Shops, banks and warehouses watch large rooms with one fixed CCTV camera, which sees only part of the room. Their installers need an indoor pan scanner: a small powered head that carries the camera slowly from side to side, unattended, or turns it left or right on command.

It stands on a shelf arm or hangs from a ceiling arm. Arms have a central 1/4-20 UNC screw; heavy-duty arms add four M4 screws on a 50 mm square. Cameras have a 1/4-20 UNC thread underneath, and their mounting point must shift by at least 30 mm to suit different lenses. The existing control box switches 220 V to one of three lines (automatic, left, right) against a common. Video leaves the fixed body by a 75 ohm BNC socket. Mounting screws must never reach live parts.

We are an electromechanical assembler with a small machine shop. Regular suppliers offer castings, sheet metal, plastics, rubber, turned parts, printing, plating, painting, circuit boards and catalogue components.

| Need | Target or limit |
|---|---|
| Volume | 20,000 a year |
| Factory cost | US$20 |
| Sweep | 355°, or any sector from 90° up; ends set on site in steps of 10° or finer |
| Pan speed | 5 to 7°/s |
| Payload | 7 kg, balanced over the pan axis, up to 400 mm long |
| Out-of-balance moment | 3.8 N m |
| Tilt | set by hand, level to at least 80° |
| Size, camera mount level | 130 mm high, within a 155 mm circle including fixed connectors |
| Mass | 0.7 kg |
| Supply | 220 V, 50 Hz, 3.8 W |
| Duty | day and night for five years |
| Surroundings | dry rooms, 0 to 40 °C, IP20 |
| Electrical safety | class II, IEC 62368-1 |

## Design

**Moment first, torque second**

Seven kilograms is 69 N. Balanced, it only presses along the pan axis. The harder case is 3.8 N m out of balance, which is the same weight 55.5 mm off the axis.

Turning takes less than I expected. A 7 kg camera 0.4 m long has an inertia of about 7 × 0.4² / 12 = 0.093 kg m². At 5.96°/s (0.104 rad/s), picked up within one 10 ms half-cycle of the mains, it needs 0.093 × 0.104 / 0.01 = 0.97 N m.

The simplest layout puts the head straight on a gearmotor's shaft. A small gearhead has a 4 mm shaft, and 3.8 N m would bend it at 32 × 3830 / (π × 4³) = 610 MPa. Its 0.5 N m rating is also about half of what I need. The head therefore gets its own bearings and a last gear stage outside the gearhead.

A plain sliding ring at the drum's edge would be the cheapest bearing. With friction of 0.2 it costs 69 × 0.2 × 0.05 = 0.69 N m, which lifts the demand to 1.66 N m, more than this size of motor gives. Two 6901 ball bearings with centres 12 mm apart carry the moment as a couple of 3830 / 12 = 320 N, light work against a static rating of 1.46 kN.

The spindle between them is 6061 aluminium, 12 mm outside and 7.5 mm inside. Its stress is 3830 / 144 mm³ = 27 MPa. The upper bearing is tight on it. The lower one slides, preloaded by a wave washer that the wheel hub and a circlip back up. Hung from a ceiling, the head can settle by at most 0.45 mm before that washer is flat.

**A motor that needs no electronics**

The control box already sends mains on separate lines. A reversible synchronous motor uses them directly: the fed winding sets the direction, a capacitor feeds the other, and the mains frequency sets the speed. A DC motor would need a power supply, a driver and speed control, which the cost aim doesn't leave room for. The synchronous motor may also stall without harm.

A 50 mm frame with gearhead weighs about 0.26 kg and would take the unit to the 0.7 kg limit. The 36 mm frame weighs 0.14 kg and gives 10 mN m at 250 rpm. Through 50.3:1 at 70 % that is 0.35 N m, inside the gearhead's rating. A 12-tooth brass pinion and a 60-tooth acetal wheel make it 0.35 × 5 × 0.9 = 1.58 N m at the head, at 250 / 50.3 / 5 × 6 = 5.96°/s.

The gearhead's 59 N side-load limit holds the running figure to 1.2 N m, still above 0.97. At stall the pinion sees 0.35 / 0.0048 / cos 20° = 78 N. That is over the limit and stays open: the gearhead's maker must allow it for short blockages, or the shaft needs an outer bearing.

Module 0.8 puts the motor shaft 28.8 mm off the axis. The gearhead's own offset of 26 mm brings the motor back to within 2.8 mm of the centre, so the body can be a plain drum. The spindle ends 6.8 mm above the gearhead.

**One lid carries the whole drive**

A moulded deck closes the drum and carries bearings, gearmotor, lever, switches and circuit board. Everything live hangs under it. A flat 2 mm disc would be far too limp for 3.8 N m, so its middle is raised 10.5 mm over eight ribs 10.7 mm deep. Four of these point at the four screws, on a radius of 46 mm. The same four lines carry on down through bosses in the drum and posts of the base to the M4 threads.

On the 50 mm square the moment puts at most 3830 / 71 = 54 N on an M4, when the load leans along the diagonal; hung from a ceiling, the weight adds 17 N. The base is moulded round blind brass inserts with 1.6 mm of plastic over them, so no mounting screw can reach the inside.

Drum, deck, base and cap are flame-retardant ABS, injection moulded. At 20,000 a year the tools pay, and bosses, posts, keys and channels come with the shot. In return, walls stay near 2 mm and ribs and bores get 0.7° of draft. The drum tapers from 115 to 110 mm, and its two connector openings lie in the draw of one slide.

**Sweep ends, and a cable that must not wind up**

Position sensing with a controller would set the ends neatly, but costs too much. Instead the cap has 72 teeth round its rim. Two acetal clips push through any of the open slots, in 5° steps, and turn with the head. They strike a lever under the deck, which trips one of two microswitches at 8.6° and meets a stop at 12°. A relay on the board remembers the direction. With the clips in neighbouring slots the sweep is about 355°. A fixed lug on the cap does the same job if someone loses the clips.

Because travel is under one turn, video needs no slip ring. About 540 mm of 2.5 mm coax lies as a loose coil of about three turns on the deck, and winds and unwinds. The cap's ribs are its lid. They leave 4.5 mm, so one turn cannot climb onto another. The fixed end has a small MCX plug that fits through the slots and into the back of the BNC socket.

**Aiming by hand**

Two pressed brackets of 1.5 mm HC340LA steel, powder coated, make the tilt hinge. Die castings would be stiffer but heavier, and need machining; progressive dies suit both the volume and the cost aim. Two M6 screws clamp the ears. At 4 kN each, friction would hold 2 × 4000 × 0.15 × 5 mm = 6 N m. A level camera balanced over the spindle asks 69 × 0.044 = 3.0 N m. With 3.8 N m out of balance it can ask 6.8, and a hung camera would swing down. The screws are therefore class 8.8, tightened with 8.4 N m: at 8.4 / (0.2 × 6 mm) = 7 kN each, the ears hold 10.5 N m. Whether the paint between them creeps and loosens that grip is to be tested. Three camera holes 18 mm apart leave at most 9 mm of imbalance within their range, or 0.6 N m.

**Putting it together**

The BNC socket goes into the drum first. The spindle is pressed into the upper bearing with a tube backing the inner ring, so no force crosses the balls. Lever, switches, wheel, gearmotor and board follow from below, and the motor and switch leads are plugged in on the bench. The finished drive is lowered into the drum, set over by 2 mm while the terminal header passes the narrow top. Then come the video lead, cap, clips and bracket, and last the base, camera plate and terminal plug. For service, four screws free the base; none of the mains wires is attached to it.

**Verdicts**

- Volume: not shown. Moulding and press tools suit it; assembly time has to be worked out.
- Cost: not costed; parts, tools and labour must be added up against US$20. The mains motor, mechanical reversal, coiled lead, pressed brackets and single drum slide serve it.
- Sweep: steps met, 5°, or 10° across the one closed slot, for 10° allowed; sectors from 90° met, with clips 54 slots apart (360 − 54 × 5 = 90°); the full 355° to be tested. By calculation the switches, 1 mm from the lever, trip about 355.3° apart; 0.2 mm closer it would be 354.5°, which is too little. Their tolerance decides the last half degree, so they must sit farther out by that much.
- Speed: met, 5.96°/s for 5 to 7.
- Payload: missed. By calculation a start needs 0.97 N m against 1.2 N m running; a reversal without a pause would need 1.94, more than the motor's 1.58. The board must leave both windings dead until the head stops; that delay and the circuit for it have to be worked out. The start is to be tested as well.
- Out-of-balance moment: to be tested. Bearings, spindle and screws carry it. In 1.2 mm sheet I estimate 130 to 170 MPa in the bracket's foot and more at its bend reliefs, and soft DC01 may yield at 140. The bracket is therefore 1.5 mm HC340LA, which yields at 340: 170 × (1.2 / 1.5)² = 109 MPa. At 2 mm it would be stronger still, but only about 1 mm of steel would be left between the video lead's slot and a bend relief. The camera plate, 60 mm wide and loaded up to 57 mm ahead of its ears, would see 6 × 69 × 57 / (60 × 1.2²) = 273 MPa in 1.2 mm sheet; 1.5 mm of the same steel brings that to 175. The head also leans: I expect the teeth to dip 0.8 mm, or 1.3 mm when warm or after creep, into a 3 mm gap. But the reversing lever's paddle has only 1.2 mm under the cap and could rub: it must be shortened. On the central screw alone the base is good for roughly half the moment, so heavy cameras need the four M4 screws of a heavy-duty arm, and a printed label on the base, not in the model yet, must say so. The buyer hasn't agreed to this limit on plain arms.
- Tilt: travel met, −3° to 91.7° for 0 to 80°, but not for every camera. A 7 kg camera with its centre 50 mm above the plate leaves balance as it tilts and reaches 3.8 N m at about 44°, so steep tilts are for lighter ones. Whether that will do must be asked; if not, the hinge has to move. Nothing stops an installer, though: bracket, deck and base must also bear its 69 × 0.1055 = 7.3 N m at 90° without breaking. The bracket then sees 109 × 7.3 / 3.8 = 209 MPa against 340, but more at its bend reliefs, still to be calculated; deck and base are to be tested.
- Camera shift: met, 36 mm for 30.
- Size: met, 115 mm high for 130 and within a 140 mm circle for 155, set by the BNC socket.
- Mass: to be weighed. The model is about 0.63 kg by estimate, 28 g of it because bracket and camera plate are 1.5 mm thick instead of 1.2; my own aim of 0.5 kg is missed. That leaves about 70 g for relay, capacitor, fuse, clutch and cable clamp and for errors in the estimate.
- Supply: not shown. The motor takes 2.7 W and the relay about 1.1 W. That is the whole 3.8 W, so nothing is left for the delay's circuit while both are fed. The relay needs a coil of lower power.
- Control lines: four terminal ways are there; the board's circuit has to be completed.
- Arms, camera thread and BNC: met by 1/4-20 and four M4 inserts on 50 mm, 6.5 mm camera holes and a 75 ohm socket, though the 1/4-20 camera screw is not part of the unit and must be packed with it.
- Duty: to be tested. In 90° sectors, five years is 10.4 million sweeps, so 5.2 million trips per switch against a 10 million rating. Gearhead, clips and coiled lead need a life test.
- Surroundings and IP20: to be tested.
- Class II: missed. Plastic or 6 mm of air separates mains parts from touchable metal, which is to be tested. The terminal's screws alone hold the supply wires, so the installer must clamp the cable beside the unit. A pull could free live wires: the drum needs its own cable clamp. Its grip on the cable, its place beside the terminal and the way it is moulded or fixed have to be worked out.

One more open point: there is no slip clutch, and the wheel's drive to the spindle needs one, to spare the gears when someone turns the head by hand. It won't spare the clips and stops. They take the stalled motor's 31 N, but not a person forcing the head past its end, so they must be made stronger or give way unharmed.

The model that follows has neither the delay on the board nor the cable clamp nor the clutch, and relay, capacitor and fuse aren't drawn yet. All hold up its release, and the clamp holds up the drum's mould too.

design.py (build123d, millimetres) builds the pieces and their assembly, and ends with product, the parts list, where each made piece names the folder of its shop programs. Its other words: bodies: what moves as one, the first standing still; joins: how the copies of a body hold; joints: a tree, each at 0 in the pose drawn; holds_by: the pair that keeps a setting, or hand, or load; flexible: thin and springy; stops: copies that meet at the end of a range; couples: gears, screws, belts and cables; followers: pushed along until they touch; cables: drawn only; order: each copy with the way it comes from, and how far; show: about six seconds of the product at work; stands: false if it is held, hung or bolted down; mounted: what a wall, door or bench holds; pushed: stays until it is moved on; in_place: wound, tied or threaded where it sits; carries: the load of its use; yearly: how many are made in a year; spec: the ratings, loads, sizes and flows of such a product; drives: what moves each axis; tools: tool points with their payload. Part 1 of 2:

FILE: design.py
"""Indoor CCTV pan scanner: a fixed drum, a motor-driven head and a camera plate that is tilted by hand."""
from math import acos, atan2, cos, degrees, hypot, pi, radians, sin, tan

from build123d import *


UP = (Align.CENTER, Align.CENTER, Align.MIN)
DOWN = (Align.CENTER, Align.CENTER, Align.MAX)
DRAFT = 0.7  # on ribs, bosses and bores
SLOPE = tan(radians(DRAFT))
LEAD_IN = 0.4
RIB = 1.3
WALL_FILLET, RIB_FILLET = 0.9, 0.5  # inside corners of the mouldings: half a wall between walls, a quarter at the roots of thin ribs and teeth
PILOT, SMALL_PILOT, SCREW_HOLE = 2.3, 1.7, 3.3  # for 2.9 and 2.2 thread-forming screws
BOSS_D, SMALL_BOSS_D = 6.4, 4.8

HEAD_ANGLE = 62.5  # the hinge end of the head, from +x; 0 is mid-travel
PAN_TRAVEL = 355
TILT_RANGE = (-3, 91.7)

# Drum
DRUM_Z, DRUM_H = 5, 74
DRUM_R, DRUM_TOP_R, DRUM_WALL, DRUM_EDGE = 57.5, 55, 1.8, 1.1
BEAD_H, BEAD_OUT = 3.5, 0.6
SEAT_H = 65  # the deck's seat
TIE_R, TIE_COUNT, TIE_ANGLE, TIE_BOSS_H = 46, 4, 45, 20  # bosses that tie base, drum and deck
KEY_W, KEY_OUT, KEY_H = 3, 1.2, 3  # clocks the deck
SOCKET_ANGLE, SOCKET_Z = 198, 23
SOCKET_SEAT_R, SOCKET_SEAT_D, SOCKET_WALL = 56.5, 12.6, 2.1
SOCKET_HOLE_D, SOCKET_HOLE_FLAT = 9.7, 4  # D hole for a 3/8-32 BNC bulkhead socket
WINDOW_PLAY = 0.5

# Base
BASE_R, BASE_H, BASE_WALL = 55.5, 9, 1.8
BASE_NOTCH = 23  # clocks the base on the drum's flat
POST_D, POST_BORE, POST_FLOOR = 9, 6.4, 2
BASE_FLOOR, BEAM_SPAN, BEAM_T, BEAM_H, BEAM_LOW, BEAM_LOW_R = 1.8, 7.6, 1.8, 12, 10, 16  # a pair of ribs to each post, lower under the motor
INSERT = (9.5, 8.4, 6.35, 7.4)  # blind 1/4-20 UNC mounting insert: across flats, length, thread and its depth
FIXING_INSERT, FIXING_SPAN = (6, 7, 4, 6), 50  # four blind M4 inserts on a square keep the base from turning and take a heavy camera's moment
INSERT_PITCH, FIXING_PITCH, INSERT_WAIST = 1.27, 0.7, (0.5, 2)  # the melt fills the waist: its depth under the flats and its length
INSERT_BOSS_D, FIXING_BOSS_D, INSERT_ROOF = 15, 10, 1.6  # the roofs keep the mounting bolts from the mains parts
BOARD_RESTS, BOARD_PEGS, BOARD_PEG_H = [(-49.5, -7), (-49.5, 10)], [(-26, -15.5), (-20.5, 39.5)], 4  # take the push on the terminal

# Cap
CAP_Z, CAP_R, CAP_WALL, CAP_H, CAP_EDGE = 87, 55, 2, 6.5, 0.8
DOME_TOP_R, DOME_FOOT_R, DOME_ARC = 31, 44.4, 42
RING_R, RING_W, RING_H = 46.8, 3.4, 1.2
TEETH, TOOTH_W, TOOTH_H, TOOTH_T, TOOTH_R, TOOTH_TAPER, TOOTH_ROUND = 72, 3.1, 5, 2.6, 53.3, 2.5, 0.7
TOOTH_PITCH = 360 / TEETH
MARK_ANGLE, MARK_T = 180 - TOOTH_PITCH / 2, 1.3  # one closed slot marks mid-travel
STRIKE_R, LUG_W = 47.2, 2.5  # the fixed reversing lug and the clips reach in to here
CAP_RIBS, CAP_RIB_T = 12, 1.2  # they are the lid of the video lead's coil
PEG_X, PEG_D = 24, 3  # clocks the bracket

# Stop clip
CLIP_W, CLIP_NOSE_W, CLIP_T, CLIP_ARM, CLIP_PLAY = 4.4, 3.5, 2.4, 1.6, 0.05
CLIP_HEEL, CLIP_HEEL_T = 2.4, 1.9  # lies on the rim, low enough for the tilted plate to pass
BARB, BARB_PRELOAD = 0.6, 0.2  # about 7 N pull it off
TAB_L, TAB_T, TAB_RIB = 4.8, 2, 0.5
FINGER_W, FINGER_H = 1.3, 3.4  # short and parallel, so that it bears near the teeth's roots

# Bracket and camera plate
SHEET, BEND_R = 1.5, 0.8
BEND_OUT = SHEET + BEND_R
PIVOT_X, PIVOT_H, PIVOT_HOLE = 44, 10, 6.4
PLATE_W, EAR_PLAY, FOOT_X = 64, 0.2, -1.5
FOOT_W = PLATE_W - 2 * (SHEET + EAR_PLAY)
LOWER_EAR_X, LOWER_EAR_H, LOWER_EAR_R, SHOULDER = 4, 5, 9.7, 6.7
RELIEF_W, RELIEF_D = 2, 1.1
CLINCH_HOLE, CLINCH_SHANK, CLINCH_D, CLINCH_H = 8.7, 0.9, 11, 4  # M6 self-clinching nut
SMALL_CLINCH_HOLE, SMALL_CLINCH_D, SMALL_CLINCH_H = 4.2, 6.3, 1.5  # M3
NOSE_X, NOSE_R = -10, 31.2
EAR_X, EAR_R, EAR_SLOPE, CORNER_R = 1.5, 11.5, 18, 1
CAMERA_HOLE, CAMERA_HOLE_X, CAMERA_PITCH = 6.5, 6, 18  # for a 1/4-20 UNC camera screw
PIVOT_D, PIVOT_L, PIVOT_AF, PIVOT_HEAD, PIVOT_WASHER_D, PIVOT_WASHER_T = 6, 8, 10, 4.2, 12.5, 1.2

# Deck and pan bearings
DECK_T, DECK_R, DECK_RIM_H, DECK_RIM_T = 2, 53.25, 8.5, 1.4
GATE_FLAT, SCREW_SEAT_D = 0.4, 5.9  # a flat on the rim keeps the gate's vestige off the drum; the screws' heads clear the tray's fillet
BEARING_BORE, BEARING_D, BEARING_W, BEARING_RING, BEARING_SPAN = 12, 24, 6, 15.8, 12  # 6901
BEARING_PRESS, BEARING_LAND = 0.09, 2  # a light press that centres the rings; shoulder, spindle and circlip keep them in
HOUSING_D, SHOULDER_BORE, HOUSING_DROP = 28.4, 21.4, 0.5
TRAY_R, TRAY_WALL, TRAY_H, TRAY_T, FENCE_H = 42.8, 1.6, 12.5, 1.8, 3  # the raised middle: deep ribs under it, the video lead's coil on it
DECK_RIBS, DECK_RIB_T = 8, 1.6
MOTOR_POSTS = [(x, side * y) for x, y in ((25.5, 25.5), (0, 30)) for side in (1, -1)]
MOTOR_POST_D, MOTOR_POST_CORE, SMALL_POST_CORE, POST_THREAD, SMALL_POST_THREAD, POST_ROOF = 6.8, 3.8, 2.4, 9, 7, 1.2
BOARD_POSTS, BOARD_POST_D, BOARD_POST_CORE = [(-24.5, 24.5), (13, 45.5)], 7.4, 6

# Spindle
SPINDLE_D, SPINDLE_SEAT_D, SPINDLE_AF, SPINDLE_TAIL = 11.99, 12.01, 10, 1.5  # the lower bearing slides, for its preload; the upper one sits tight
SPINDLE_BORE, SPINDLE_BORE_L, DRILL_POINT = 7.5, 32, 140  # blind, to lighten it
COLLAR_D, COLLAR_H = 15, 1.5
FLANGE_D, FLANGE_T, SPINDLE_BOSS_D, SPIGOT_D = 38, 2.5, 34, 12
HEAD_SCREW_R, HEAD_SCREWS, HEAD_SCREW_D, HEAD_SCREW_HOLE = 14, 3, 3, 3.4
GROOVE_D, GROOVE_W, CIRCLIP_T, WAVE_H = 11.5, 1.1, 1, 0.7  # DIN 471 12 x 1

# Last gear stage
MODULE, PINION_TEETH, WHEEL_TEETH, SHIFT, PRESSURE_ANGLE = 0.8, 12, 60, 0.4, 20
PINION_BACKLASH, WHEEL_BACKLASH = 0.08, 0.15
CENTRES = MODULE * (PINION_TEETH + WHEEL_TEETH) / 2
PINION_W, PINION_PLAY, PINION_CHAMFER, PINION_HUB_D, PINION_HUB_H = 8.5, 0.03, 0.3, 8.2, 4.4  # slides onto the shaft
SET_SCREW_D, SET_SCREW_L, SET_SCREW_H = 2.5, 3, 2.3
WHEEL_W, WHEEL_RIM_R, WHEEL_WEB, WHEEL_RIBS = 8, 20.5, 2, 6
HUB_D, HUB_H, HUB_RISE, HUB_NOSE, HUB_PRESS = 17, 7.5, 1.3, 1, 0.08  # tight on the flats, so that the head keeps its aim

# Gearmotor: ovoid 0.5 N m gearhead with a 36 mm reversible synchronous motor
GEARHEAD_R, GEARHEAD_NOSE_R, GEARHEAD_H, GEARHEAD_COVER, MOTOR_OFFSET = 24, 15.8, 16.5, 1, 26
MOTOR_EAR_X, MOTOR_EAR_Y, MOTOR_EAR_R, MOTOR_EAR_HOLE = -13, 24, 3.6, 3.4
MOTOR_D, MOTOR_H, MOTOR_BOSS_H = 36, 22, 2
SHAFT_D, SHAFT_FLAT, SHAFT_L, SHAFT_FLAT_L, BUSH_D, BUSH_H = 4, 1.5, 13.5, 10, 8, 2
MOTOR_PLATE_T, MOTOR_PLATE_EDGE, MOTOR_PLATE_NOSE, MOTOR_PLATE_BAY = 1.2, 4.5, (38, 10), (17, 15)

# Reversing lever and limit switches, under the deck: from its middle the lever trips a switch at 8.6 deg and stops at 12
LEVER_X, LEVER_STOP = -30, 12
LEVER_POST_D, LEVER_PLAY, LEVER_HUB_D, LEVER_HUB_H, LEVER_T = 5, 0.3, 8.2, 7, 1.8
SHIELD_R, SHIELD_ANGLE = 22.8, 25  # the lever's fan covers the paddle's notch from below
PADDLE_ARM, PADDLE_W, PADDLE_T, PADDLE_H = 20.8, 4.8, 2, 16.1
PAD_ARM, PAD_D = 10.5, 5  # presses the limit switches
NOTCH_X, STOP_T, STOP_H = -48.6, 2, 9
STOP_END_X = -50.8  # above the deck's rim the stops end inside the cap's teeth, which dip under a tilted camera
SWITCH_L, SWITCH_T, SWITCH_FRONT, SWITCH_BACK, SWITCH_HOLES, SWITCH_HOLE_D = 19.8, 6.4, 7.3, 2.9, 9.5, 2.35  # V4 size
PLUNGER_Y, PLUNGER_FREE, PLUNGER_TRAVEL, PLUNGER_SIZE = -2.75, 9, 1.7, (3.5, 2.2, 3)  # trips after 0.6
SWITCH_LUGS, SWITCH_LUG_L = (-8, 0.8, 8), 3.3  # common, normally open, normally closed
LIMIT_Y, SWITCH_DROP = 12.5, 2.5

# Terminal board and its connectors
TERMINAL_WAYS, TERMINAL_PITCH, TERMINAL_X = 4, 3.81, -53.8
TERMINAL_L, TERMINAL_W, TERMINAL_H, TERMINAL_NOSE = 11.4, 16, 11.1, (6.7, 14.8, 5.4)
HEADER_L, HEADER_W, HEADER_H, HEADER_PIN_X, HEADER_PIN, HEADER_SLOT = 9.2, 16.6, 7.2, 8, 0.8, (1.5, 1)  # MC 3.81 pattern; slots for its square pins leave the pads narrow
BOARD_Z, BOARD_T, BOARD_HOLE, PIN_TAIL = 15, 1.6, 3.2, 3
BOARD_CORNERS = [(-52, -8.5), (-33, -8.5), (-33, -14), (-28, -20), (-17, -20), (-17, 7.5), (-4.5, 20), (22, 20), (22, 41), (16, 49.5), (-13, 49.5), (-24.5, 43),
                 (-24.5, 31.5), (-31.5, 24.5), (-45, 24.5), (-52, 17)]  # round the motor and clear of the BNC socket
WAFER_PITCH, WAFER_W, WAFER_H, WAFER_HOLE, PLUG_H = 5.08, 6.4, 3, 1.5, 11
SWITCH_WAYS, SWITCH_HEADER_AT = 5, (-37.8, 8.8)
MOTOR_WAYS, MOTOR_HEADER_AT = 3, (10, 31.5)
WIRE_D, SUPPLY_WIRE_D = 1.4, 3
LOOM_AT, LOOM_D, CABLE_TIE_W, CABLE_TIE_T = (-37.8, 6, 44), 4, 2.5, 1  # where the switch leads are tied

# Video connectors and lead
BNC_D, BNC_L, BNC_FLANGE_D, BNC_FLANGE_T, BNC_THREAD, BNC_PITCH, BNC_THREAD_L = 9.6, 13, 12, 1.5, 9.5, 0.8, 5.5
BNC_NUT_AF, BNC_NUT_H = 12.7, 2.4
MCX_D, MCX_L, MCX_BODY, MCX_REACH = 3.6, 3, 5, 8  # the lead's inner plug, which passes the slots
BNC_PLUG_D, BNC_SLEEVE_D, BNC_PLUG_L = 14.5, 13.2, 28
BNC_PLUG_AT, BNC_PLUG_ANGLE = (10.6, -32.5), 281
COAX_D, COAX_SLEEVE_D, COAX_BEND_R = 2.5, 3.7, 13
SLOT_W, COLLAR_T = 5.6, 1  # in deck and cap; the cap's collar lines the bracket's slot
DECK_SLOT, CAP_SLOT = (37.5, 247.5, 18), (22.3, 101, 13)  # radius, angle and length
RISER_AT = (-8, -37)  # where the lead comes up to the deck's slot
GRIP_ANGLES, GRIP_W = (205, 228), 2.3  # a channel on the deck pinches the coil's outer end
COIL_R, COIL_TURNS, RAMP_SLOPE = 23, 3, 30  # its inner end, which rises through the cap
CABLE_CLIP_ANGLE, CABLE_CLIP_W, CABLE_CLIP_T, CABLE_CLIP_REACH = 45, 6.4, 1, 6.5

# Levels above the floor
DECK_Z = DRUM_Z + SEAT_H
DECK_TOP = DECK_Z + DECK_T
POST_TOP = DECK_Z - TIE_BOSS_H
LOWER_BEARING_Z = DECK_Z - HOUSING_DROP
UPPER_BEARING_Z = LOWER_BEARING_Z + BEARING_SPAN
HUB_Z = LOWER_BEARING_Z - WAVE_H - HUB_H
WHEEL_Z = HUB_Z - HUB_RISE
CIRCLIP_Z = HUB_Z - CIRCLIP_T
SPINDLE_Z = CIRCLIP_Z - SPINDLE_TAIL
PINION_Z = WHEEL_Z - PINION_HUB_H - 0.1
MOTOR_Z = PINION_Z + SHAFT_FLAT_L - SHAFT_L
BRACKET_Z = CAP_Z + CAP_H
FOOT_TOP = BRACKET_Z + SHEET
PIVOT_Z = BRACKET_Z + PIVOT_H
LEVER_Z = DECK_Z - LEVER_PLAY - LEVER_HUB_H
SWITCH_Z = DECK_Z - SWITCH_DROP - SWITCH_T / 2
BOARD_TOP = BOARD_Z + BOARD_T
COIL_Z = DECK_Z + TRAY_H + COAX_D / 2
CABLE_CLIP_RISE = GRIP_W / 2 + CABLE_CLIP_T

# Heights on the spindle, from its lower end
GROOVE_H = SPINDLE_TAIL
FLAT_H = GROOVE_H + GROOVE_W + HUB_H - HUB_NOSE
SPINDLE_SEAT_H = UPPER_BEARING_Z - SPINDLE_Z
JOURNAL_H = SPINDLE_SEAT_H + BEARING_W
FLANGE_H = JOURNAL_H + COLLAR_H
FACE_H = BRACKET_Z - SPINDLE_Z
SPINDLE_L = FACE_H + SHEET


def turned(point, angle):
    a = radians(angle)
    return (point[0] * cos(a) - point[1] * sin(a), point[0] * sin(a) + point[1] * cos(a))


def ring_of(radius, count, start=0):
    return [turned((radius, 0), start + 360 * i / count) for i in range(count)]


def row_of(count, pitch):
    return [(i - (count - 1) / 2) * pitch for i in range(count)]


def mirrored(corners):
    """The other half of an outline that is symmetric about x."""
    return [(x, -y, *radius) for x, y, *radius in reversed(corners)]


def drum_radius(height):
    return DRUM_R - (DRUM_R - DRUM_TOP_R) * height / DRUM_H


TIES = ring_of(TIE_R, TIE_COUNT, TIE_ANGLE)
HEAD_SCREW_PLACES = ring_of(HEAD_SCREW_R, HEAD_SCREWS, 180)
MOTOR_EARS = [(MOTOR_EAR_X, side * MOTOR_EAR_Y) for side in (1, -1)]
SOCKET_PLANE = Plane(origin=(*turned((SOCKET_SEAT_R, 0), SOCKET_ANGLE), SOCKET_Z - DRUM_Z), x_dir=(*turned((0, 1), SOCKET_ANGLE), 0),
                     z_dir=(*turned((1, 0), SOCKET_ANGLE), SLOPE))  # leans with the draft of the nut's seat
FIXINGS = [(x, y) for x in row_of(2, FIXING_SPAN) for y in row_of(2, FIXING_SPAN)]
CABLE_CLIP_SCREW = turned((COIL_R + CABLE_CLIP_REACH, 0), CABLE_CLIP_ANGLE)
LIMIT_X = LEVER_X - PAD_ARM - PLUNGER_Y
SWITCHES = [Pos(LIMIT_X, LIMIT_Y, SWITCH_Z) * Rot(0, 0, 90) * Rot(180, 0, 0),  # clockwise limit
            Pos(LIMIT_X, -LIMIT_Y, SWITCH_Z) * Rot(0, 0, -90)]  # anticlockwise limit
SWITCH_SCREWS = [(LIMIT_X + x, side * LIMIT_Y) for side in (1, -1) for x in row_of(2, SWITCH_HOLES)]


def rounded(corners):
    """A closed outline through corners (x, y) or (x, y, radius)."""
    with BuildSketch(mode=Mode.PRIVATE) as sketch:
        with BuildLine():
            Polyline([c[:2] for c in corners], close=True)
        make_face()
        for corner in corners:
            if len(corner) == 3:
                fillet(sketch.vertices().sort_by_distance((*corner[:2], 0))[0], corner[2])
    face = sketch.sketch.face()
    return face if face.normal_at().Z > 0 else -face


def gear_outline(teeth, shift, backlash):
    """Involute spur teeth, one of them on +x."""
    alpha, pitch_r = radians(PRESSURE_ANGLE), MODULE * teeth / 2
    base_r, tip_r, root_r = pitch_r * cos(alpha), pitch_r + MODULE * (1 + shift), pitch_r - MODULE * (1.25 - shift)
    half = (MODULE * (pi / 2 + 2 * shift * tan(alpha)) - backlash) / (2 * pitch_r) + tan(alpha) - alpha
    start_r = max(base_r, root_r + 0.2 * MODULE)
    radii = [start_r, (start_r + tip_r) / 2, tip_r]
    flank = [(r, degrees(half - tan(acos(base_r / r)) + acos(base_r / r))) for r in radii]
    foot = flank[0][1] + degrees(0.15 * MODULE / root_r)
    with BuildSketch(mode=Mode.PRIVATE) as tooth:
        with BuildLine():
            for side in (-1, 1):
                Polyline((root_r - MODULE, 0), turned((root_r, 0), side * foot), turned((start_r, 0), side * flank[0][1]))
                ThreePointArc([turned((r, 0), side * a) for r, a in flank])
            ThreePointArc([turned((tip_r, 0), side * flank[-1][1]) for side in (-1, 0, 1)])
        make_face()
    with BuildSketch(mode=Mode.PRIVATE) as sketch:
        Circle(root_r)
        with PolarLocations(0, teeth):
            add(tooth.sketch)
    return sketch.sketch


def boss(places, z, diameter, height, mode=Mode.ADD):
    """Drafted round bosses or cored holes from level z, upward or (negative height) downward."""
    plane = Plane.XY.offset(z)
    with BuildSketch(mode=Mode.PRIVATE) as sketch:
        with Locations(*places):
            Circle(diameter / 2)
    return extrude(plane * sketch.sketch, amount=height, taper=DRAFT, mode=mode)


def pilot_holes(places, z, diameter, depth, drafted=False):
    """Screw or pin holes with a lead-in at level z, going down or (negative depth) up; a drafted one has its size half way."""
    flare = abs(depth) * SLOPE / 2
    with Locations(*[Pos(*p, z) * Rot(180 * (depth < 0), 0, 0) for p in places]):
        if drafted:
            Cone(diameter / 2 - flare, diameter / 2 + flare, abs(depth), align=DOWN, mode=Mode.SUBTRACT)
        else:
            Cylinder(diameter / 2, abs(depth), align=DOWN, mode=Mode.SUBTRACT)
        Cone(diameter / 2, diameter / 2 + LEAD_IN, LEAD_IN, align=DOWN, mode=Mode.SUBTRACT)


def ribs(count, start, inner, outer, z, height, width=RIB):
    """Drafted radial ribs from level z, upward or (negative height) downward."""
    with BuildSketch(mode=Mode.PRIVATE) as sketch:
        with PolarLocations((inner + outer) / 2, count, start):
            Rectangle(outer - inner, width)
    return extrude(Plane.XY.offset(z) * sketch.sketch, amount=height, taper=DRAFT)


def floors(part, z):
    """The level faces at z, on which ribs, bosses and walls stand; the largest comes last."""
    return part.faces().filter_by(Plane.XY).filter_by_position(Axis.Z, z - 0.01, z + 0.01).sort_by(SortBy.AREA)


def lead_slot(place, grow=0):
    """A slot for the video lead, lying along its way round the axis."""
    radius, angle, length = place
    with BuildSketch(mode=Mode.PRIVATE) as slot:
        with PolarLocations(radius, 1, angle):
            SlotOverall(length + 2 * grow, SLOT_W + 2 * grow, rotation=90)
    return slot.sketch


# ---------------------------------------------------------------- housing

def drum_openings(reach=0):
    """The socket's seat and D hole and the terminal's window, all in the draw of one slide; reach carries them on outward."""
    draw = Vector(turned((1, 0), SOCKET_ANGLE))
    with BuildPart(mode=Mode.PRIVATE) as openings:
        with BuildSketch(SOCKET_PLANE):
            Circle(SOCKET_HOLE_D / 2)
            with Locations((0, SOCKET_HOLE_FLAT)):
                Rectangle(SOCKET_HOLE_D, SOCKET_HOLE_D, align=(Align.CENTER, Align.MIN), mode=Mode.SUBTRACT)
        extrude(amount=2 * SOCKET_WALL, dir=-draw)
        with BuildSketch(SOCKET_PLANE):
            Circle(SOCKET_SEAT_D / 2)
        extrude(amount=DRUM_WALL + reach, dir=draw)
        with BuildSketch(Plane.YZ.offset(TERMINAL_X - 2 * DRUM_WALL / 3)):
            with Locations((0, BOARD_TOP + TERMINAL_H / 2 - DRUM_Z)):
                RectangleRounded(TERMINAL_W + 3 * WINDOW_PLAY, TERMINAL_H + 2 * WINDOW_PLAY, 0.5)
        extrude(amount=2 * DRUM_WALL + reach, dir=draw, both=True)
    return openings.part


def drum_room():
    """The room inside the drum below the deck's seat, with a flat for the socket's nut."""
    with BuildPart(mode=Mode.PRIVATE) as room:
        Cone(DRUM_R - DRUM_WALL, drum_radius(SEAT_H) - DRUM_WALL, SEAT_H, align=UP)
        split(bisect_by=SOCKET_PLANE.offset(-SOCKET_WALL), keep=Keep.BOTTOM)
    return room.part


def make_drum():
    seat_r = drum_radius(SEAT_H) - DRUM_WALL
    with BuildPart() as drum:
        with BuildSketch(Plane.XZ):
            add(rounded([(0, 0), (DRUM_R + BEAD_OUT, 0), (DRUM_R + BEAD_OUT - BEAD_H * SLOPE, BEAD_H - BEAD_OUT, 1), (drum_radius(BEAD_H), BEAD_H),
                         (DRUM_TOP_R, DRUM_H, DRUM_EDGE), (seat_r + (DRUM_H - SEAT_H) * SLOPE, DRUM_H, 0.3), (seat_r, SEAT_H), (0, SEAT_H)]))
        revolve(axis=Axis.Z)
        add(drum_room(), mode=Mode.SUBTRACT)
        Cone(DRUM_R - DRUM_WALL + LEAD_IN, DRUM_R - DRUM_WALL - 3 * LEAD_IN, 4 * LEAD_IN, align=UP, mode=Mode.SUBTRACT)
        boss(TIES, SEAT_H, BOSS_D, -TIE_BOSS_H)
        ribs(TIE_COUNT, TIE_ANGLE, TIE_R, seat_r + DRUM_WALL * 0.7, SEAT_H, -TIE_BOSS_H + 1, RIB + 0.3)
        pilot_holes(TIES, SEAT_H, PILOT, TIE_BOSS_H / 2, drafted=True)
        pilot_holes(TIES, SEAT_H - TIE_BOSS_H, PILOT, -TIE_BOSS_H / 2, drafted=True)
        ribs(1, 0, seat_r - KEY_OUT, seat_r + DRUM_WALL / 2, SEAT_H, KEY_H, KEY_W)
        add(drum_openings(), mode=Mode.SUBTRACT)
    return drum.part


def insert_body(across_flats, length):
    """A hexagon with a waist: moulded in, it can neither turn nor pull out."""
    depth, waist = INSERT_WAIST
    with BuildPart(mode=Mode.PRIVATE) as body:
        with BuildSketch():
            RegularPolygon(across_flats / 2, 6, major_radius=False, rotation=15)
        extrude(amount=length)
        with BuildSketch(Plane.XY.offset((length - waist) / 2)):
            Circle(across_flats)
            Circle(across_flats / 2 - depth, mode=Mode.SUBTRACT)
        extrude(amount=waist, mode=Mode.SUBTRACT)
    return body.part


def base_moulding():
    """The base with the room of its inserts filled."""
    inner_r = BASE_R - BASE_WALL
    post_h = POST_TOP - POST_FLOOR
    flat_r = SOCKET_SEAT_R - SOCKET_WALL
    with BuildPart(mode=Mode.PRIVATE) as base:
        with BuildSketch(Plane.XZ):
            add(rounded([(0, 0), (BASE_R - DRUM_Z * SLOPE, 0, 1), (BASE_R, DRUM_Z), (BASE_R - 0.15, BASE_H - LEAD_IN), (BASE_R - 0.15 - LEAD_IN, BASE_H),
                         (inner_r, BASE_H), (inner_r - BASE_H * SLOPE, BASE_FLOOR, 0.8), (0, BASE_FLOOR)]))
        revolve(axis=Axis.Z)
        with BuildSketch(Plane.XY.offset(DRUM_Z)):
            with PolarLocations(flat_r, 1, SOCKET_ANGLE):
                Rectangle(4 * BASE_WALL, BASE_NOTCH)
        extrude(amount=BASE_H, taper=-DRAFT, mode=Mode.SUBTRACT)
        with BuildPart(mode=Mode.PRIVATE) as beams:
            with BuildSketch(Plane.XY.offset(BASE_FLOOR)):
                with PolarLocations((TIE_R + BEAM_SPAN / 2) / 2, TIE_COUNT, TIE_ANGLE), GridLocations(0, BEAM_SPAN, 1, 2):
                    Rectangle(TIE_R - BEAM_SPAN / 2, BEAM_T)
            extrude(amount=BEAM_H - BASE_FLOOR, taper=DRAFT)
            with Locations((0, 0, BEAM_LOW)):
                Cone(BEAM_LOW_R, BEAM_LOW_R + 2 * (BEAM_H - BEAM_LOW), BEAM_H - BEAM_LOW, align=UP, mode=Mode.SUBTRACT)
        add(beams.part)
        boss([(0, 0)], BASE_FLOOR, INSERT_BOSS_D, INSERT[1] + INSERT_ROOF - BASE_FLOOR)
        boss(FIXINGS, BASE_FLOOR, FIXING_BOSS_D, FIXING_INSERT[1] + INSERT_ROOF - BASE_FLOOR)
        ribs(TIE_COUNT, TIE_ANGLE, hypot(*FIXINGS[0]), TIE_R, BASE_FLOOR, FIXING_INSERT[1] + INSERT_ROOF - BASE_FLOOR, BEAM_SPAN)
        boss(TIES, BASE_FLOOR, POST_D + 2 * POST_TOP * SLOPE, POST_TOP - BASE_FLOOR)
        boss(BOARD_RESTS, BASE_FLOOR, 2 * RIB, BOARD_Z - BASE_FLOOR)
        fillet(floors(base, BASE_FLOOR)[-1].inner_wires().edges(), WALL_FILLET)
        fillet(floors(base, BASE_FLOOR)[:-1].edges().filter_by(GeomType.LINE), WALL_FILLET)  # between the ribs of each pair
        boss(BOARD_PEGS, BASE_FLOOR, BOSS_D, BOARD_Z - BASE_FLOOR)
        ribs(TIE_COUNT, TIE_ANGLE, TIE_R, inner_r + 0.5, BASE_FLOOR, BASE_H - BASE_FLOOR - 0.5)
        boss(BOARD_PEGS, BOARD_Z, BOARD_HOLE - 0.2, BOARD_PEG_H / 2)
        with Locations(*[(*p, BOARD_Z + BOARD_PEG_H / 2) for p in BOARD_PEGS]):
            Cone((BOARD_HOLE - 0.2 - BOARD_PEG_H * SLOPE) / 2, 0.6, BOARD_PEG_H / 2, align=UP)
        boss(TIES, 0, POST_BORE + 2 * post_h * SLOPE, post_h, Mode.SUBTRACT)
        boss(TIES, POST_TOP, SCREW_HOLE, -POST_FLOOR, Mode.SUBTRACT)
        boss(BOARD_PEGS, 0, BOSS_D / 2, BOARD_Z - BASE_FLOOR, Mode.SUBTRACT)
    return base.part


def make_base():
    with BuildPart() as base:
        add(base_moulding())
        add(insert_body(*INSERT[:2]), mode=Mode.SUBTRACT)
        with Locations(*FIXINGS):
            add(insert_body(*FIXING_INSERT[:2]), mode=Mode.SUBTRACT)
    return base.part


def hanging_posts(places, root, diameter, core, end, pilot=PILOT, depth=POST_THREAD):
    """Screw posts from a floor of the deck, at level root, down to level end; cored from above, and shut over the screw's tip."""
    boss(places, root, diameter + 2 * (root - end) * SLOPE, end - root)
    boss(places, root + DECK_T, core, end + depth + POST_ROOF - root - DECK_T, Mode.SUBTRACT)
    pilot_holes(places, end, pilot, -depth, drafted=True)


def make_deck():
    """The lid of the drum: all that carries mains hangs under it."""
    low, top = -HOUSING_DROP, BEARING_SPAN + BEARING_W - HOUSING_DROP
    grip_r, shoulder_r, housing_r = (BEARING_D - BEARING_PRESS) / 2, SHOULDER_BORE / 2, HOUSING_D / 2
    seat_r = grip_r + (BEARING_W - BEARING_LAND) * SLOPE
    under, fence, room_r = TRAY_H - TRAY_T, TRAY_H + FENCE_H, TRAY_R - TRAY_WALL
    stop_y = turned((PADDLE_ARM, (PADDLE_W - PADDLE_T) / 2), LEVER_STOP)[1] + PADDLE_T / 2
    post_end, gate_y = LEVER_Z - LEVER_PLAY / 2 - DECK_Z, DECK_R - GATE_FLAT
    outer_screws, inner_screws = SWITCH_SCREWS[::2], SWITCH_SCREWS[1::2]
    with BuildPart() as deck:
        with BuildSketch(Plane.XZ):
            add(rounded([(seat_r + LEAD_IN, low), (housing_r, low), (housing_r + TRAY_H * SLOPE, under, 0.8), (room_r - TRAY_H * SLOPE, under, 0.8), (room_r, 0),
                         (DECK_R - LEAD_IN, 0), (DECK_R, LEAD_IN), (DECK_R - DECK_RIM_H * SLOPE, DECK_RIM_H), (DECK_R - DECK_RIM_T, DECK_RIM_H),
                         (DECK_R - DECK_RIM_T - DECK_RIM_H * SLOPE, DECK_T, 0.5), (TRAY_R, DECK_T, WALL_FILLET), (TRAY_R - fence * SLOPE, fence), (room_r + FENCE_H * SLOPE, fence),
                         (room_r, TRAY_H, WALL_FILLET), (housing_r + TRAY_H * SLOPE, TRAY_H, 0.8), (housing_r, top), (seat_r + LEAD_IN, top), (seat_r, top - LEAD_IN),
                         (grip_r, top - BEARING_W + BEARING_LAND), (grip_r, top - BEARING_W), (shoulder_r, top - BEARING_W), (shoulder_r + 0.1, low + BEARING_W),
                         (grip_r, low + BEARING_W), (grip_r, low + BEARING_W - BEARING_LAND), (seat_r, low + LEAD_IN)]))
        revolve(axis=Axis.Z)
        with BuildSketch(Plane.YZ):  # the gate's flat
            add(rounded([(gate_y - LEAD_IN, 0), (DECK_R + 1, 0), (DECK_R + 1, DECK_RIM_H), (gate_y - DECK_RIM_H * SLOPE, DECK_RIM_H), (gate_y, LEAD_IN)]))
        extrude(amount=DECK_R, both=True, mode=Mode.SUBTRACT)
        with BuildSketch(Plane.XY.offset(DECK_T)):  # the screws' seats
            with Locations(*TIES):
                Circle(SCREW_SEAT_D / 2)
        extrude(amount=WALL_FILLET, taper=-DRAFT, mode=Mode.SUBTRACT)
        ribs(DECK_RIBS, 0, housing_r - 1, room_r + 0.8, under, -under, DECK_RIB_T)
        hanging_posts(MOTOR_POSTS, under, MOTOR_POST_D, MOTOR_POST_CORE, MOTOR_Z + MOTOR_PLATE_T - DECK_Z)
        for post in BOARD_POSTS:
            hanging_posts([post], under if hypot(*post) < TRAY_R else 0, BOARD_POST_D, BOARD_POST_CORE, BOARD_TOP - DECK_Z)
        hanging_posts(inner_screws, under, SMALL_BOSS_D, SMALL_POST_CORE, -SWITCH_DROP, SMALL_PILOT, SMALL_POST_THREAD)
        boss(outer_screws, 0, SMALL_BOSS_D, -SWITCH_DROP)
        boss(outer_screws, DECK_T, SMALL_BOSS_D, SMALL_POST_THREAD + POST_ROOF - SWITCH_DROP - DECK_T)
        pilot_holes(outer_screws, -SWITCH_DROP, SMALL_PILOT, -SMALL_POST_THREAD, drafted=True)
        hanging_posts([(LEVER_X, 0)], under, LEVER_POST_D + 2 * post_end * SLOPE, SMALL_POST_CORE, post_end, SMALL_PILOT, SMALL_POST_THREAD)
        chamfer(deck.edges().filter_by_position(Axis.Z, post_end - 0.01, post_end + 0.01).filter_by(GeomType.CIRCLE).sort_by(SortBy.RADIUS)[-1], 0.3)
        fillet(floors(deck, under).edges().filter_by(lambda edge: housing_r + 1 < hypot(edge.center().X, edge.center().Y) < room_r - 1), RIB_FILLET)
        with BuildSketch(Plane.XY.offset(DECK_T)):  # the lever's stops
            with Locations(*[(-(TRAY_R + DECK_R) / 2 + 1, side * (stop_y + STOP_T / 2 - 0.1)) for side in (1, -1)]):
                Rectangle(DECK_R - TRAY_R + 0.4, STOP_T + 0.2)
        extrude(amount=STOP_H, taper=DRAFT)
        with BuildSketch(Plane.XY.offset(DECK_RIM_H)):  # for the cap's teeth
            with Locations((STOP_END_X, 0)):
                Rectangle(DECK_R + STOP_END_X, 2 * (stop_y + 2 * STOP_T), align=(Align.MAX, Align.CENTER))
        extrude(amount=STOP_H, taper=-DRAFT, mode=Mode.SUBTRACT)
        with BuildSketch():  # for the paddle
            with Locations((NOTCH_X, 0)):
                Rectangle(DECK_R + NOTCH_X + 1, 2 * stop_y, align=(Align.MAX, Align.CENTER))
        extrude(amount=DECK_T + STOP_H, taper=-DRAFT, mode=Mode.SUBTRACT)
        extrude(Plane.XY.offset(under - 1) * lead_slot(DECK_SLOT), amount=TRAY_T + 1 + WALL_FILLET, taper=-3 * DRAFT, mode=Mode.SUBTRACT)
        with BuildSketch(Plane.XY.offset(TRAY_H)):
            SlotArc(CenterArc((0, 0), room_r - GRIP_W - RIB / 2, GRIP_ANGLES[0], GRIP_ANGLES[1] - GRIP_ANGLES[0], mode=Mode.PRIVATE), RIB)
        extrude(amount=FENCE_H, taper=DRAFT)
        boss(TIES, DECK_T, SCREW_HOLE, -DECK_T, Mode.SUBTRACT)
        with BuildSketch(Plane.XY.offset(DECK_RIM_H)):
            with Locations((DECK_R, 0)):
                Rectangle(2 * (DECK_RIM_T + 0.4), KEY_W + 0.6)  # for the drum's key
        extrude(amount=-DECK_RIM_H, taper=DRAFT, mode=Mode.SUBTRACT)
    return deck.part


def dome(drop=0):
    """The cap's dome from its flat top to its foot, drop below the outer face."""
    return (DOME_TOP_R - drop / 5, CAP_H - drop), (DOME_FOOT_R - drop / 4, CAP_WALL - drop)


def make_cap():
    hole_r = (SPINDLE_BOSS_D + 0.2) / 2
    under, lean = CAP_H - CAP_WALL, TOOTH_H * tan(radians(TOOTH_TAPER))
    with BuildPart() as cap:
        with BuildSketch(Plane.XZ) as section:
            with BuildLine():
                Polyline(dome(CAP_WALL)[0], (hole_r + LEAD_IN, under), (hole_r, under + LEAD_IN), (hole_r, CAP_H), dome()[0])
                RadiusArc(*dome(), DOME_ARC)
                Line(dome()[1], (RING_R - RING_W / 2, CAP_WALL))
                ThreePointArc((RING_R - RING_W / 2, CAP_WALL), (RING_R, CAP_WALL + RING_H), (RING_R + RING_W / 2, CAP_WALL))
                Polyline((RING_R + RING_W / 2, CAP_WALL), (CAP_R - 2 * CAP_WALL * SLOPE, CAP_WALL), (CAP_R, 0), dome(CAP_WALL)[1])
                RadiusArc(*dome(CAP_WALL), DOME_ARC - CAP_WALL)
            make_face()
            fillet(section.vertices().sort_by_distance((CAP_R, CAP_WALL, 0))[0], CAP_EDGE)
        revolve(axis=Axis.Z)
        ribs(1, MARK_ANGLE, TOOTH_R - TOOTH_T / 2, TOOTH_R - TOOTH_T / 2 + MARK_T, 0, 0.6 - TOOTH_H, TOOTH_W)
        ribs(1, 0, STRIKE_R, TOOTH_R, 0, -FINGER_H, LUG_W)
        with BuildPart(mode=Mode.PRIVATE) as spokes:
            for angle in range(0, 360, 360 // CAP_RIBS):
                over_ramp = -20 < angle - CAP_SLOT[1] < 50
                ribs(1, angle, COIL_R + SLOT_W * 0.7 if over_ramp else FLANGE_D / 2 + 1, DOME_FOOT_R, under + 0.5, -under - 0.5, CAP_RIB_T)
            with BuildSketch(Plane.XZ):
                add(rounded([(0, 0), (DOME_FOOT_R, 0), dome(CAP_WALL / 2)[1], dome(CAP_WALL / 2)[0], (0, CAP_H - CAP_WALL / 2)]))
            revolve(axis=Axis.Z, mode=Mode.INTERSECT)
        add(spokes.part)
        fillet(cap.edges(Select.NEW), RIB_FILLET)
        boss([(PEG_X, 0)], CAP_H, PEG_D, SHEET)
        extrude(Plane.XY.offset(CAP_H) * lead_slot(CAP_SLOT, COLLAR_T), amount=SHEET, taper=DRAFT)
        extrude(Plane.XY.offset(CAP_H + SHEET) * lead_slot(CAP_SLOT), amount=-CAP_WALL - SHEET, taper=-DRAFT, mode=Mode.SUBTRACT)
        boss([CABLE_CLIP_SCREW], under + 0.5, BOSS_D - 0.6, -under - 0.5)
        pilot_holes([CABLE_CLIP_SCREW], CAP_H, PILOT, CAP_H, drafted=True)
        with BuildPart(mode=Mode.PRIVATE) as tooth:
            with BuildSketch(Plane.XZ):  # the root is rounded on its inner side
                add(rounded([(TOOTH_T / 2, CAP_WALL / 2), (TOOTH_T / 2, 0), (TOOTH_T / 2 - lean, -TOOTH_H), (lean - TOOTH_T / 2, -TOOTH_H), (-TOOTH_T / 2, 0, RIB_FILLET),
                             (-TOOTH_T, 0), (-TOOTH_T, CAP_WALL / 2)]))
            extrude(amount=TOOTH_W, both=True)
            with BuildSketch(Plane.ZY):
                half = [(CAP_WALL / 2, TOOTH_W / 2), (0, TOOTH_W / 2), (-TOOTH_H, TOOTH_W / 2 - lean, TOOTH_ROUND)]
                add(rounded(half + mirrored(half)))
            extrude(amount=2 * TOOTH_T, both=True, mode=Mode.INTERSECT)
        with PolarLocations(TOOTH_R, TEETH):
            add(tooth.part)
    return cap.part


def make_stop_clip():
    """Its finger passes through a slot, its heel lies on the rim, and its barb is drawn into the flank of the cap's ring."""
    back, crest, heel_top = CAP_R + CLIP_PLAY, CAP_WALL + RING_H, CAP_WALL + CLIP_HEEL_T
    outside, roof = back + CLIP_T, crest + 0.1
    ring_arc = (RING_W ** 2 / 4 + RING_H ** 2) / (2 * RING_H)
    hook, tip = RING_R - (ring_arc ** 2 - (ring_arc - BARB) ** 2) ** 0.5, crest - BARB - BARB_PRELOAD
    nose_r = hook - 1.9
    ribbed = [(outside + TAB_L * i / 4, TAB_T / 2 + TAB_RIB * (i % 2 == 0)) for i in range(5)]
    with BuildPart() as clip:
        with BuildSketch(Plane.XZ):
            add(rounded([(back, -FINGER_H), (outside, -FINGER_H, 0.6), *[(x, -z) for x, z in ribbed], *reversed(ribbed), (outside, heel_top, 1.2),
                         (back - CLIP_HEEL + 0.4, heel_top), (RING_R + RING_W * 0.8, roof + CLIP_ARM, 3), (nose_r, roof + CLIP_ARM, 0.6), (nose_r, roof), (hook - 0.4, tip), (hook, tip),
                         (hook + 0.4, roof), (RING_R + RING_W / 2, roof), (back - CLIP_HEEL, CAP_WALL), (back, CAP_WALL, 0.5)]))
        extrude(amount=CLIP_W / 2, both=True)
        with BuildSketch():  # narrows inward, so that two clips stand in neighbouring slots
            half = [(nose_r, CLIP_NOSE_W / 2), (back - CLIP_HEEL, CLIP_W / 2), (outside + TAB_L, CLIP_W / 2)]
            add(rounded(half + mirrored(half)))
        extrude(amount=CAP_H, both=True, mode=Mode.INTERSECT)
        with Locations((STRIKE_R, 0, 0)):
            Box(back - STRIKE_R, FINGER_W, FINGER_H, align=(Align.MIN, Align.CENTER, Align.MAX))
        chamfer(clip.edges().filter_by(Axis.Y).filter_by_position(Axis.X, STRIKE_R - 0.01, STRIKE_R + 0.01).sort_by(Axis.Z)[-1], LEAD_IN)
    return clip.part


# ---------------------------------------------------------------- head

def lower_ear():
    """The bracket's ear as (x, height above the underside); its shoulder and back edge end the tilt."""
    top, back = PIVOT_H + LOWER_EAR_R, PIVOT_X + LOWER_EAR_R
    return [(LOWER_EAR_X, BEND_OUT), (LOWER_EAR_X, LOWER_EAR_H, CORNER_R), (PIVOT_X - SHOULDER, top, 3), (back, top, LOWER_EAR_R), (back, BEND_OUT)]


def upper_ear():
    """The camera plate's ear as (x, depth below the camera face)."""
    depth = lambda x: EAR_R + EAR_R / cos(radians(EAR_SLOPE)) + (x - PIVOT_X) * tan(radians(EAR_SLOPE))
    back = PIVOT_X + EAR_R
    return [(EAR_X, BEND_OUT), (EAR_X, depth(EAR_X), CORNER_R), (back, depth(back), EAR_R), (back, BEND_OUT)]


def nose():
    """Where the camera plate's round end turns into a tangent, and where that meets the root of the ear's bend."""
    root = (EAR_X - NOSE_X, PLATE_W / 2 - BEND_OUT)
    lean = atan2(root[1], root[0]) + acos(NOSE_R / hypot(*root))
    return [(NOSE_X + NOSE_R * cos(lean), NOSE_R * sin(lean)), (EAR_X, root[1])]


def bent_ears(outline, width, pivot_h, hole):
    """Two ears, bent up from a sheet that lies on z = 0."""
    front, back = outline[0][0], outline[-1][0]
    with BuildPart(mode=Mode.PRIVATE) as ears:
        with BuildSketch(Plane.YZ.offset(front)):
            with Locations((width / 2 - BEND_OUT, BEND_OUT)):
                Circle(BEND_OUT)
                Circle(BEND_R, mode=Mode.SUBTRACT)
                Rectangle(BEND_OUT, BEND_OUT, align=(Align.MIN, Align.MAX), mode=Mode.INTERSECT)
        extrude(amount=back - front)
        with BuildSketch(Plane.XZ.offset(-width / 2)):
            add(rounded(outline))
            with Locations((PIVOT_X, pivot_h)):
                Circle(hole / 2, mode=Mode.SUBTRACT)
        extrude(amount=SHEET)
        mirror(about=Plane.XZ)
    return ears.part


BRACKET_HOLES = [(0, 0, SPIGOT_D + 0.2), (PEG_X, 0, PEG_D + 0.3), (*CABLE_CLIP_SCREW, SCREW_HOLE), *[(*p, HEAD_SCREW_HOLE) for p in HEAD_SCREW_PLACES]]
BRACKET_SLOT = COLLAR_T + 0.15
CAMERA_HOLES = [(CAMERA_HOLE_X + x, 0, CAMERA_HOLE) for x in row_of(3, CAMERA_PITCH)]


def make_bracket():
    flat = FOOT_W / 2 - BEND_OUT
    with BuildPart() as bracket:
        with BuildSketch():
            with Locations((FOOT_X, 0)):
                Circle(FOOT_W / 2)
            with Locations((LOWER_EAR_X, 0)):
                Rectangle(FOOT_W, FOOT_W, align=(Align.MIN, Align.CENTER), mode=Mode.SUBTRACT)
                Rectangle(PIVOT_X + LOWER_EAR_R - LOWER_EAR_X, 2 * flat, align=(Align.MIN, Align.CENTER))
            with Locations(*[(LOWER_EAR_X - RELIEF_W / 2, side * (flat - RELIEF_D + BEND_OUT + RELIEF_W)) for side in (1, -1)]):
                SlotOverall(2 * (BEND_OUT + RELIEF_W), RELIEF_W, rotation=90, mode=Mode.SUBTRACT)
            for x, y, d in BRACKET_HOLES:
                with Locations((x, y)):
                    Circle(d / 2, mode=Mode.SUBTRACT)
            add(lead_slot(CAP_SLOT, BRACKET_SLOT), mode=Mode.SUBTRACT)
        extrude(amount=SHEET)
        add(bent_ears(lower_ear(), FOOT_W, PIVOT_H, CLINCH_HOLE))
    return bracket.part


def make_camera_plate():
    """Lies on its camera face."""
    flat = PLATE_W / 2 - BEND_OUT
    with BuildPart() as plate:
        with BuildSketch():
            with BuildLine():
                ThreePointArc(nose()[0], (NOSE_X - NOSE_R, 0), mirrored(nose())[-1])
                Polyline(*nose(), (PIVOT_X + EAR_R, flat), (PIVOT_X + EAR_R, -flat), *mirrored(nose()))
            make_face()
            for x, y, d in CAMERA_HOLES:
                with Locations((x, y)):
                    Circle(d / 2, mode=Mode.SUBTRACT)
        extrude(amount=SHEET, dir=(0, 0, 1))
        add(bent_ears(upper_ear(), PLATE_W, EAR_R, PIVOT_HOLE))
    return plate.part


def make_spindle():
    r, bore, c = SPINDLE_D / 2, SPINDLE_BORE / 2, LEAD_IN
    with BuildPart() as spindle:
        with BuildSketch(Plane.XZ):
            add(rounded([(bore + c, 0), (r - c, 0), (r, c), (r, GROOVE_H), (GROOVE_D / 2, GROOVE_H), (GROOVE_D / 2, GROOVE_H + GROOVE_W), (r, GROOVE_H + GROOVE_W),
                         (r, SPINDLE_SEAT_H - 1), (SPINDLE_SEAT_D / 2, SPINDLE_SEAT_H), (SPINDLE_SEAT_D / 2, JOURNAL_H), (COLLAR_D / 2, JOURNAL_H), (COLLAR_D / 2, FLANGE_H), (FLANGE_D / 2 - c, FLANGE_H), (FLANGE_D / 2, FLANGE_H + c),
                         (FLANGE_D / 2, FLANGE_H + FLANGE_T), (SPINDLE_BOSS_D / 2, FLANGE_H + FLANGE_T), (SPINDLE_BOSS_D / 2, FACE_H - c),
                         (SPINDLE_BOSS_D / 2 - c, FACE_H), (SPIGOT_D / 2, FACE_H), (SPIGOT_D / 2, SPINDLE_L - c), (SPIGOT_D / 2 - c, SPINDLE_L),
                         (0, SPINDLE_L), (0, SPINDLE_BORE_L), (bore, SPINDLE_BORE_L - bore / tan(radians(DRILL_POINT / 2))), (bore, c)]))
        revolve(axis=Axis.Z)
        with Locations(*[(0, side * (SPINDLE_AF / 2 + 1)) for side in (1, -1)]):
            Box(SPINDLE_D, 2, FLAT_H, align=UP, mode=Mode.SUBTRACT)
        with Locations(*[(*p, FACE_H) for p in HEAD_SCREW_PLACES]):
            Hole(HEAD_SCREW_D / 2)
    return spindle.part


# ---------------------------------------------------------------- drive

def make_output_wheel():
    web, hub_top = WHEEL_W - WHEEL_WEB, HUB_RISE + HUB_H
    bore = SPINDLE_D - HUB_PRESS
    with BuildPart() as wheel:
        Cylinder(WHEEL_RIM_R + 1.5, WHEEL_W, align=UP)
        boss([(0, 0)], 0, 2 * WHEEL_RIM_R, web, Mode.SUBTRACT)
        boss([(0, 0)], web, HUB_D, HUB_RISE - web)
        boss([(0, 0)], WHEEL_W, HUB_D, hub_top - WHEEL_W)
        ribs(WHEEL_RIBS, 0, HUB_D / 2 - 1, WHEEL_RIM_R + 0.5, web, -WHEEL_WEB)
        fillet(floors(wheel, web).edges(), WALL_FILLET)
        with BuildSketch(Plane.XY.offset(HUB_RISE)):
            Circle(bore / 2)
            Rectangle(bore, SPINDLE_AF - HUB_PRESS, mode=Mode.INTERSECT)
        extrude(amount=HUB_H, mode=Mode.SUBTRACT)
        pilot_holes([(0, 0)], hub_top, bore, HUB_NOSE)
        with BuildSketch():
            add(gear_outline(WHEEL_TEETH, -SHIFT, WHEEL_BACKLASH))
            Circle(WHEEL_RIM_R + 1, mode=Mode.SUBTRACT)
        extrude(amount=WHEEL_W)
    return wheel.part

def make_pinion():
    tip_r, top = MODULE * (PINION_TEETH / 2 + 1 + SHIFT), PINION_HUB_H + PINION_W
    bore_r, c = (SHAFT_D + PINION_PLAY) / 2, PINION_CHAMFER
    with BuildPart() as pinion:
        Cylinder(PINION_HUB_D / 2, PINION_HUB_H, align=UP)
        extrude(Plane.XY.offset(PINION_HUB_H) * gear_outline(PINION_TEETH, SHIFT, PINION_BACKLASH), amount=PINION_W)
        with BuildSketch(Plane.XZ):
            add(rounded([(tip_r - c, top), (tip_r + c, top - 2 * c), (tip_r + c, top)]))
            add(rounded([(0, 0), (bore_r + c, 0), (0, bore_r + c)]))
        revolve(axis=Axis.Z, mode=Mode.SUBTRACT)
        with BuildSketch():
            Circle(bore_r)
            with Locations((SHAFT_FLAT + PINION_PLAY / 2, 0)):
                Rectangle(SHAFT_D, SHAFT_D, align=(Align.MIN, Align.CENTER), mode=Mode.SUBTRACT)
        extrude(amount=top, mode=Mode.SUBTRACT)
        with BuildSketch(Plane.YZ):
            with Locations((0, SET_SCREW_H)):
                Circle(SET_SCREW_D / 2)
        extrude(amount=PINION_HUB_D / 2, mode=Mode.SUBTRACT)
    return pinion.part


def motor_plate_corners():
    (front_x, front_y), (rear_x, rear_y), e = MOTOR_POSTS[0], MOTOR_POSTS[2], MOTOR_PLATE_EDGE
    half = [(*MOTOR_PLATE_NOSE, 10), (front_x + e - 1, front_y + e, e), (rear_x - e, rear_y + e + 0.5, e), (rear_x - e, rear_y - e - 1, 3), (*MOTOR_PLATE_BAY, 6)]
    return half + mirrored(half)


MOTOR_PLATE_HOLES = [(CENTRES, 0, BUSH_D + 0.1), *[(CENTRES + x, y, SMALL_CLINCH_HOLE) for x, y in MOTOR_EARS], *[(*p, SCREW_HOLE - 0.2) for p in MOTOR_POSTS]]


def make_motor_plate():
    with BuildPart() as plate:
        with BuildSketch():
            add(rounded(motor_plate_corners()))
            for x, y, d in MOTOR_PLATE_HOLES:
                with Locations((x, y)):
                    Circle(d / 2, mode=Mode.SUBTRACT)
        extrude(amount=MOTOR_PLATE_T)
    return plate.part


def make_lever():
    arm_z = LEVER_HUB_H - LEVER_T
    with BuildPart() as lever:
        with BuildSketch(Plane.XY.offset(arm_z)):
            Circle(SHIELD_R)
            add(rounded([(0, 0), *[turned((2 * SHIELD_R, 0), 180 + side * SHIELD_ANGLE) for side in (1, -1)]]), mode=Mode.INTERSECT)
            Circle(LEVER_HUB_D / 2)
            with Locations((-PAD_ARM / 2, 0)):
                Rectangle(PAD_ARM, LEVER_HUB_D - 1)
        extrude(amount=LEVER_T)
        with BuildSketch(Plane.XY.offset(LEVER_HUB_H)):
            with Locations((-PADDLE_ARM, 0)):
                SlotOverall(PADDLE_W, PADDLE_T, rotation=90)
        extrude(amount=PADDLE_H, taper=DRAFT)
        boss([(0, 0)], arm_z, LEVER_HUB_D - 0.2, -arm_z)
        boss([(-PAD_ARM, 0)], arm_z, PAD_D + 0.1, -arm_z)
        ribs(1, 180, LEVER_POST_D / 2, PAD_ARM, arm_z, -arm_z)
        boss([(-PAD_ARM, 0)], LEVER_HUB_H, PAD_D - 2.6, 1.3 - LEVER_HUB_H, Mode.SUBTRACT)
        pilot_holes([(0, 0)], LEVER_HUB_H, LEVER_POST_D + LEVER_PLAY / 2, LEVER_HUB_H, drafted=True)
    return lever.part


def make_board():
    with BuildPart() as board:
        with BuildSketch():
            add(rounded([(*c, 1.5) for c in BOARD_CORNERS]))
            with Locations(*BOARD_POSTS, *BOARD_PEGS):
                Circle(BOARD_HOLE / 2, mode=Mode.SUBTRACT)
            with Locations((TERMINAL_X + HEADER_PIN_X, 0)), GridLocations(0, TERMINAL_PITCH, 1, TERMINAL_WAYS):
                SlotOverall(*HEADER_SLOT, mode=Mode.SUBTRACT)
            for at, ways in ((SWITCH_HEADER_AT, SWITCH_WAYS), (MOTOR_HEADER_AT, MOTOR_WAYS)):
                with Locations(at), GridLocations(0, WAFER_PITCH, 1, ways):
                    Circle(WAFER_HOLE / 2, mode=Mode.SUBTRACT)
        extrude(amount=BOARD_T)
    return board.part


# ---------------------------------------------------------------- bought parts

def gearhead_outline():
    with BuildSketch(mode=Mode.PRIVATE) as outline:
        Circle(GEARHEAD_NOSE_R)
        with Locations((-MOTOR_OFFSET, 0)):
            Circle(GEARHEAD_R)
        add(rounded([(4, 15.2), (-14, 19.6), (-14, -19.6), (4, -15.2)]))
        with Locations((-3.6, 17), (-3.6, -17)):
            Circle(2.2)
    return outline.sketch


def make_gearhead():
    with BuildPart() as gearhead:
        extrude(Plane.XY.offset(-GEARHEAD_H) * gearhead_outline(), amount=GEARHEAD_H - GEARHEAD_COVER)
        with Locations((0, 0, -GEARHEAD_COVER)):
            Hole(SHAFT_D / 2 + 0.03, 10)
    return gearhead.part


def make_gearhead_cover():
    with BuildPart() as cover:
        with BuildSketch():
            add(gearhead_outline())
            with Locations((MOTOR_EAR_X, 0)):
                SlotCenterToCenter(2 * MOTOR_EAR_Y, 2 * MOTOR_EAR_R, rotation=90)
        extrude(amount=-GEARHEAD_COVER)
        with Locations(*MOTOR_EARS):
            Hole(MOTOR_EAR_HOLE / 2)
        Cylinder(BUSH_D / 2, BUSH_H, align=UP)
        chamfer(cover.edges().sort_by(Axis.Z)[-1], 0.3)
        Hole(SHAFT_D / 2 + 0.03)
    return cover.part


def make_output_shaft():
    with BuildPart() as shaft:
        with Locations((0, 0, -10)):
            Cylinder(SHAFT_D / 2, SHAFT_L + 10, align=UP)
        chamfer(shaft.edges().sort_by(Axis.Z)[-1], 0.3)
        with Locations((SHAFT_FLAT, 0, SHAFT_L - SHAFT_FLAT_L)):
            Box(SHAFT_D, SHAFT_D, SHAFT_FLAT_L, align=(Align.MIN, Align.CENTER, Align.MIN), mode=Mode.SUBTRACT)
    return shaft.part


def make_motor():
    """Two stator sections of folded pole cups, hanging from z = 0."""
    with BuildPart() as motor:
        Cylinder(MOTOR_D / 2 - 0.5, MOTOR_H, align=DOWN)
        for level in (0, -MOTOR_H / 2 - 0.2):
            with BuildSketch(Plane.XY.offset(level)):
                Circle(MOTOR_D / 2)
                with PolarLocations(MOTOR_D / 2, 12, 15):
                    Rectangle(2, 2.5, mode=Mode.SUBTRACT)
            extrude(amount=0.2 - MOTOR_H / 2)
        with Locations((0, 0, -MOTOR_H)):
            Cylinder(4.5, MOTOR_BOSS_H, align=DOWN)
    return motor.part


def make_motor_clip():
    r, low = MOTOR_D / 2, -MOTOR_H - MOTOR_BOSS_H
    with BuildPart() as clip:
        with BuildSketch(Plane.YZ):
            add(rounded([(-r - 0.5, 0), (-r - 0.5, low - 0.5, 1.5), (r + 0.5, low - 0.5, 1.5), (r + 0.5, 0), (r, 0), (r, low, 1), (-r, low, 1), (-r, 0)]))
        extrude(amount=3.7, both=True)
    return clip.part


def make_bearing_inner():
    with BuildPart() as ring:
        Cylinder(BEARING_RING / 2, BEARING_W, align=UP)
        Hole(BEARING_BORE / 2)
        chamfer(ring.edges().filter_by(GeomType.CIRCLE).group_by(SortBy.RADIUS)[0], 0.3)
    return ring.part


def make_bearing_outer():
    with BuildPart() as ring:
        Cylinder(BEARING_D / 2, BEARING_W, align=UP)
        chamfer(ring.edges().filter_by(GeomType.CIRCLE), 0.3)
        with Locations((0, 0, 0.15), (0, 0, BEARING_W - 0.15)):
            Cylinder(BEARING_D / 2 - 1.5, 0.3, mode=Mode.SUBTRACT)
        Hole(BEARING_RING / 2 + 0.05)
    return ring.part


def make_wave_washer():
    with BuildPart() as washer:
        Cylinder(HUB_D / 2, WAVE_H, align=UP)
        Hole(BEARING_BORE / 2 + 0.1)
    return washer.part
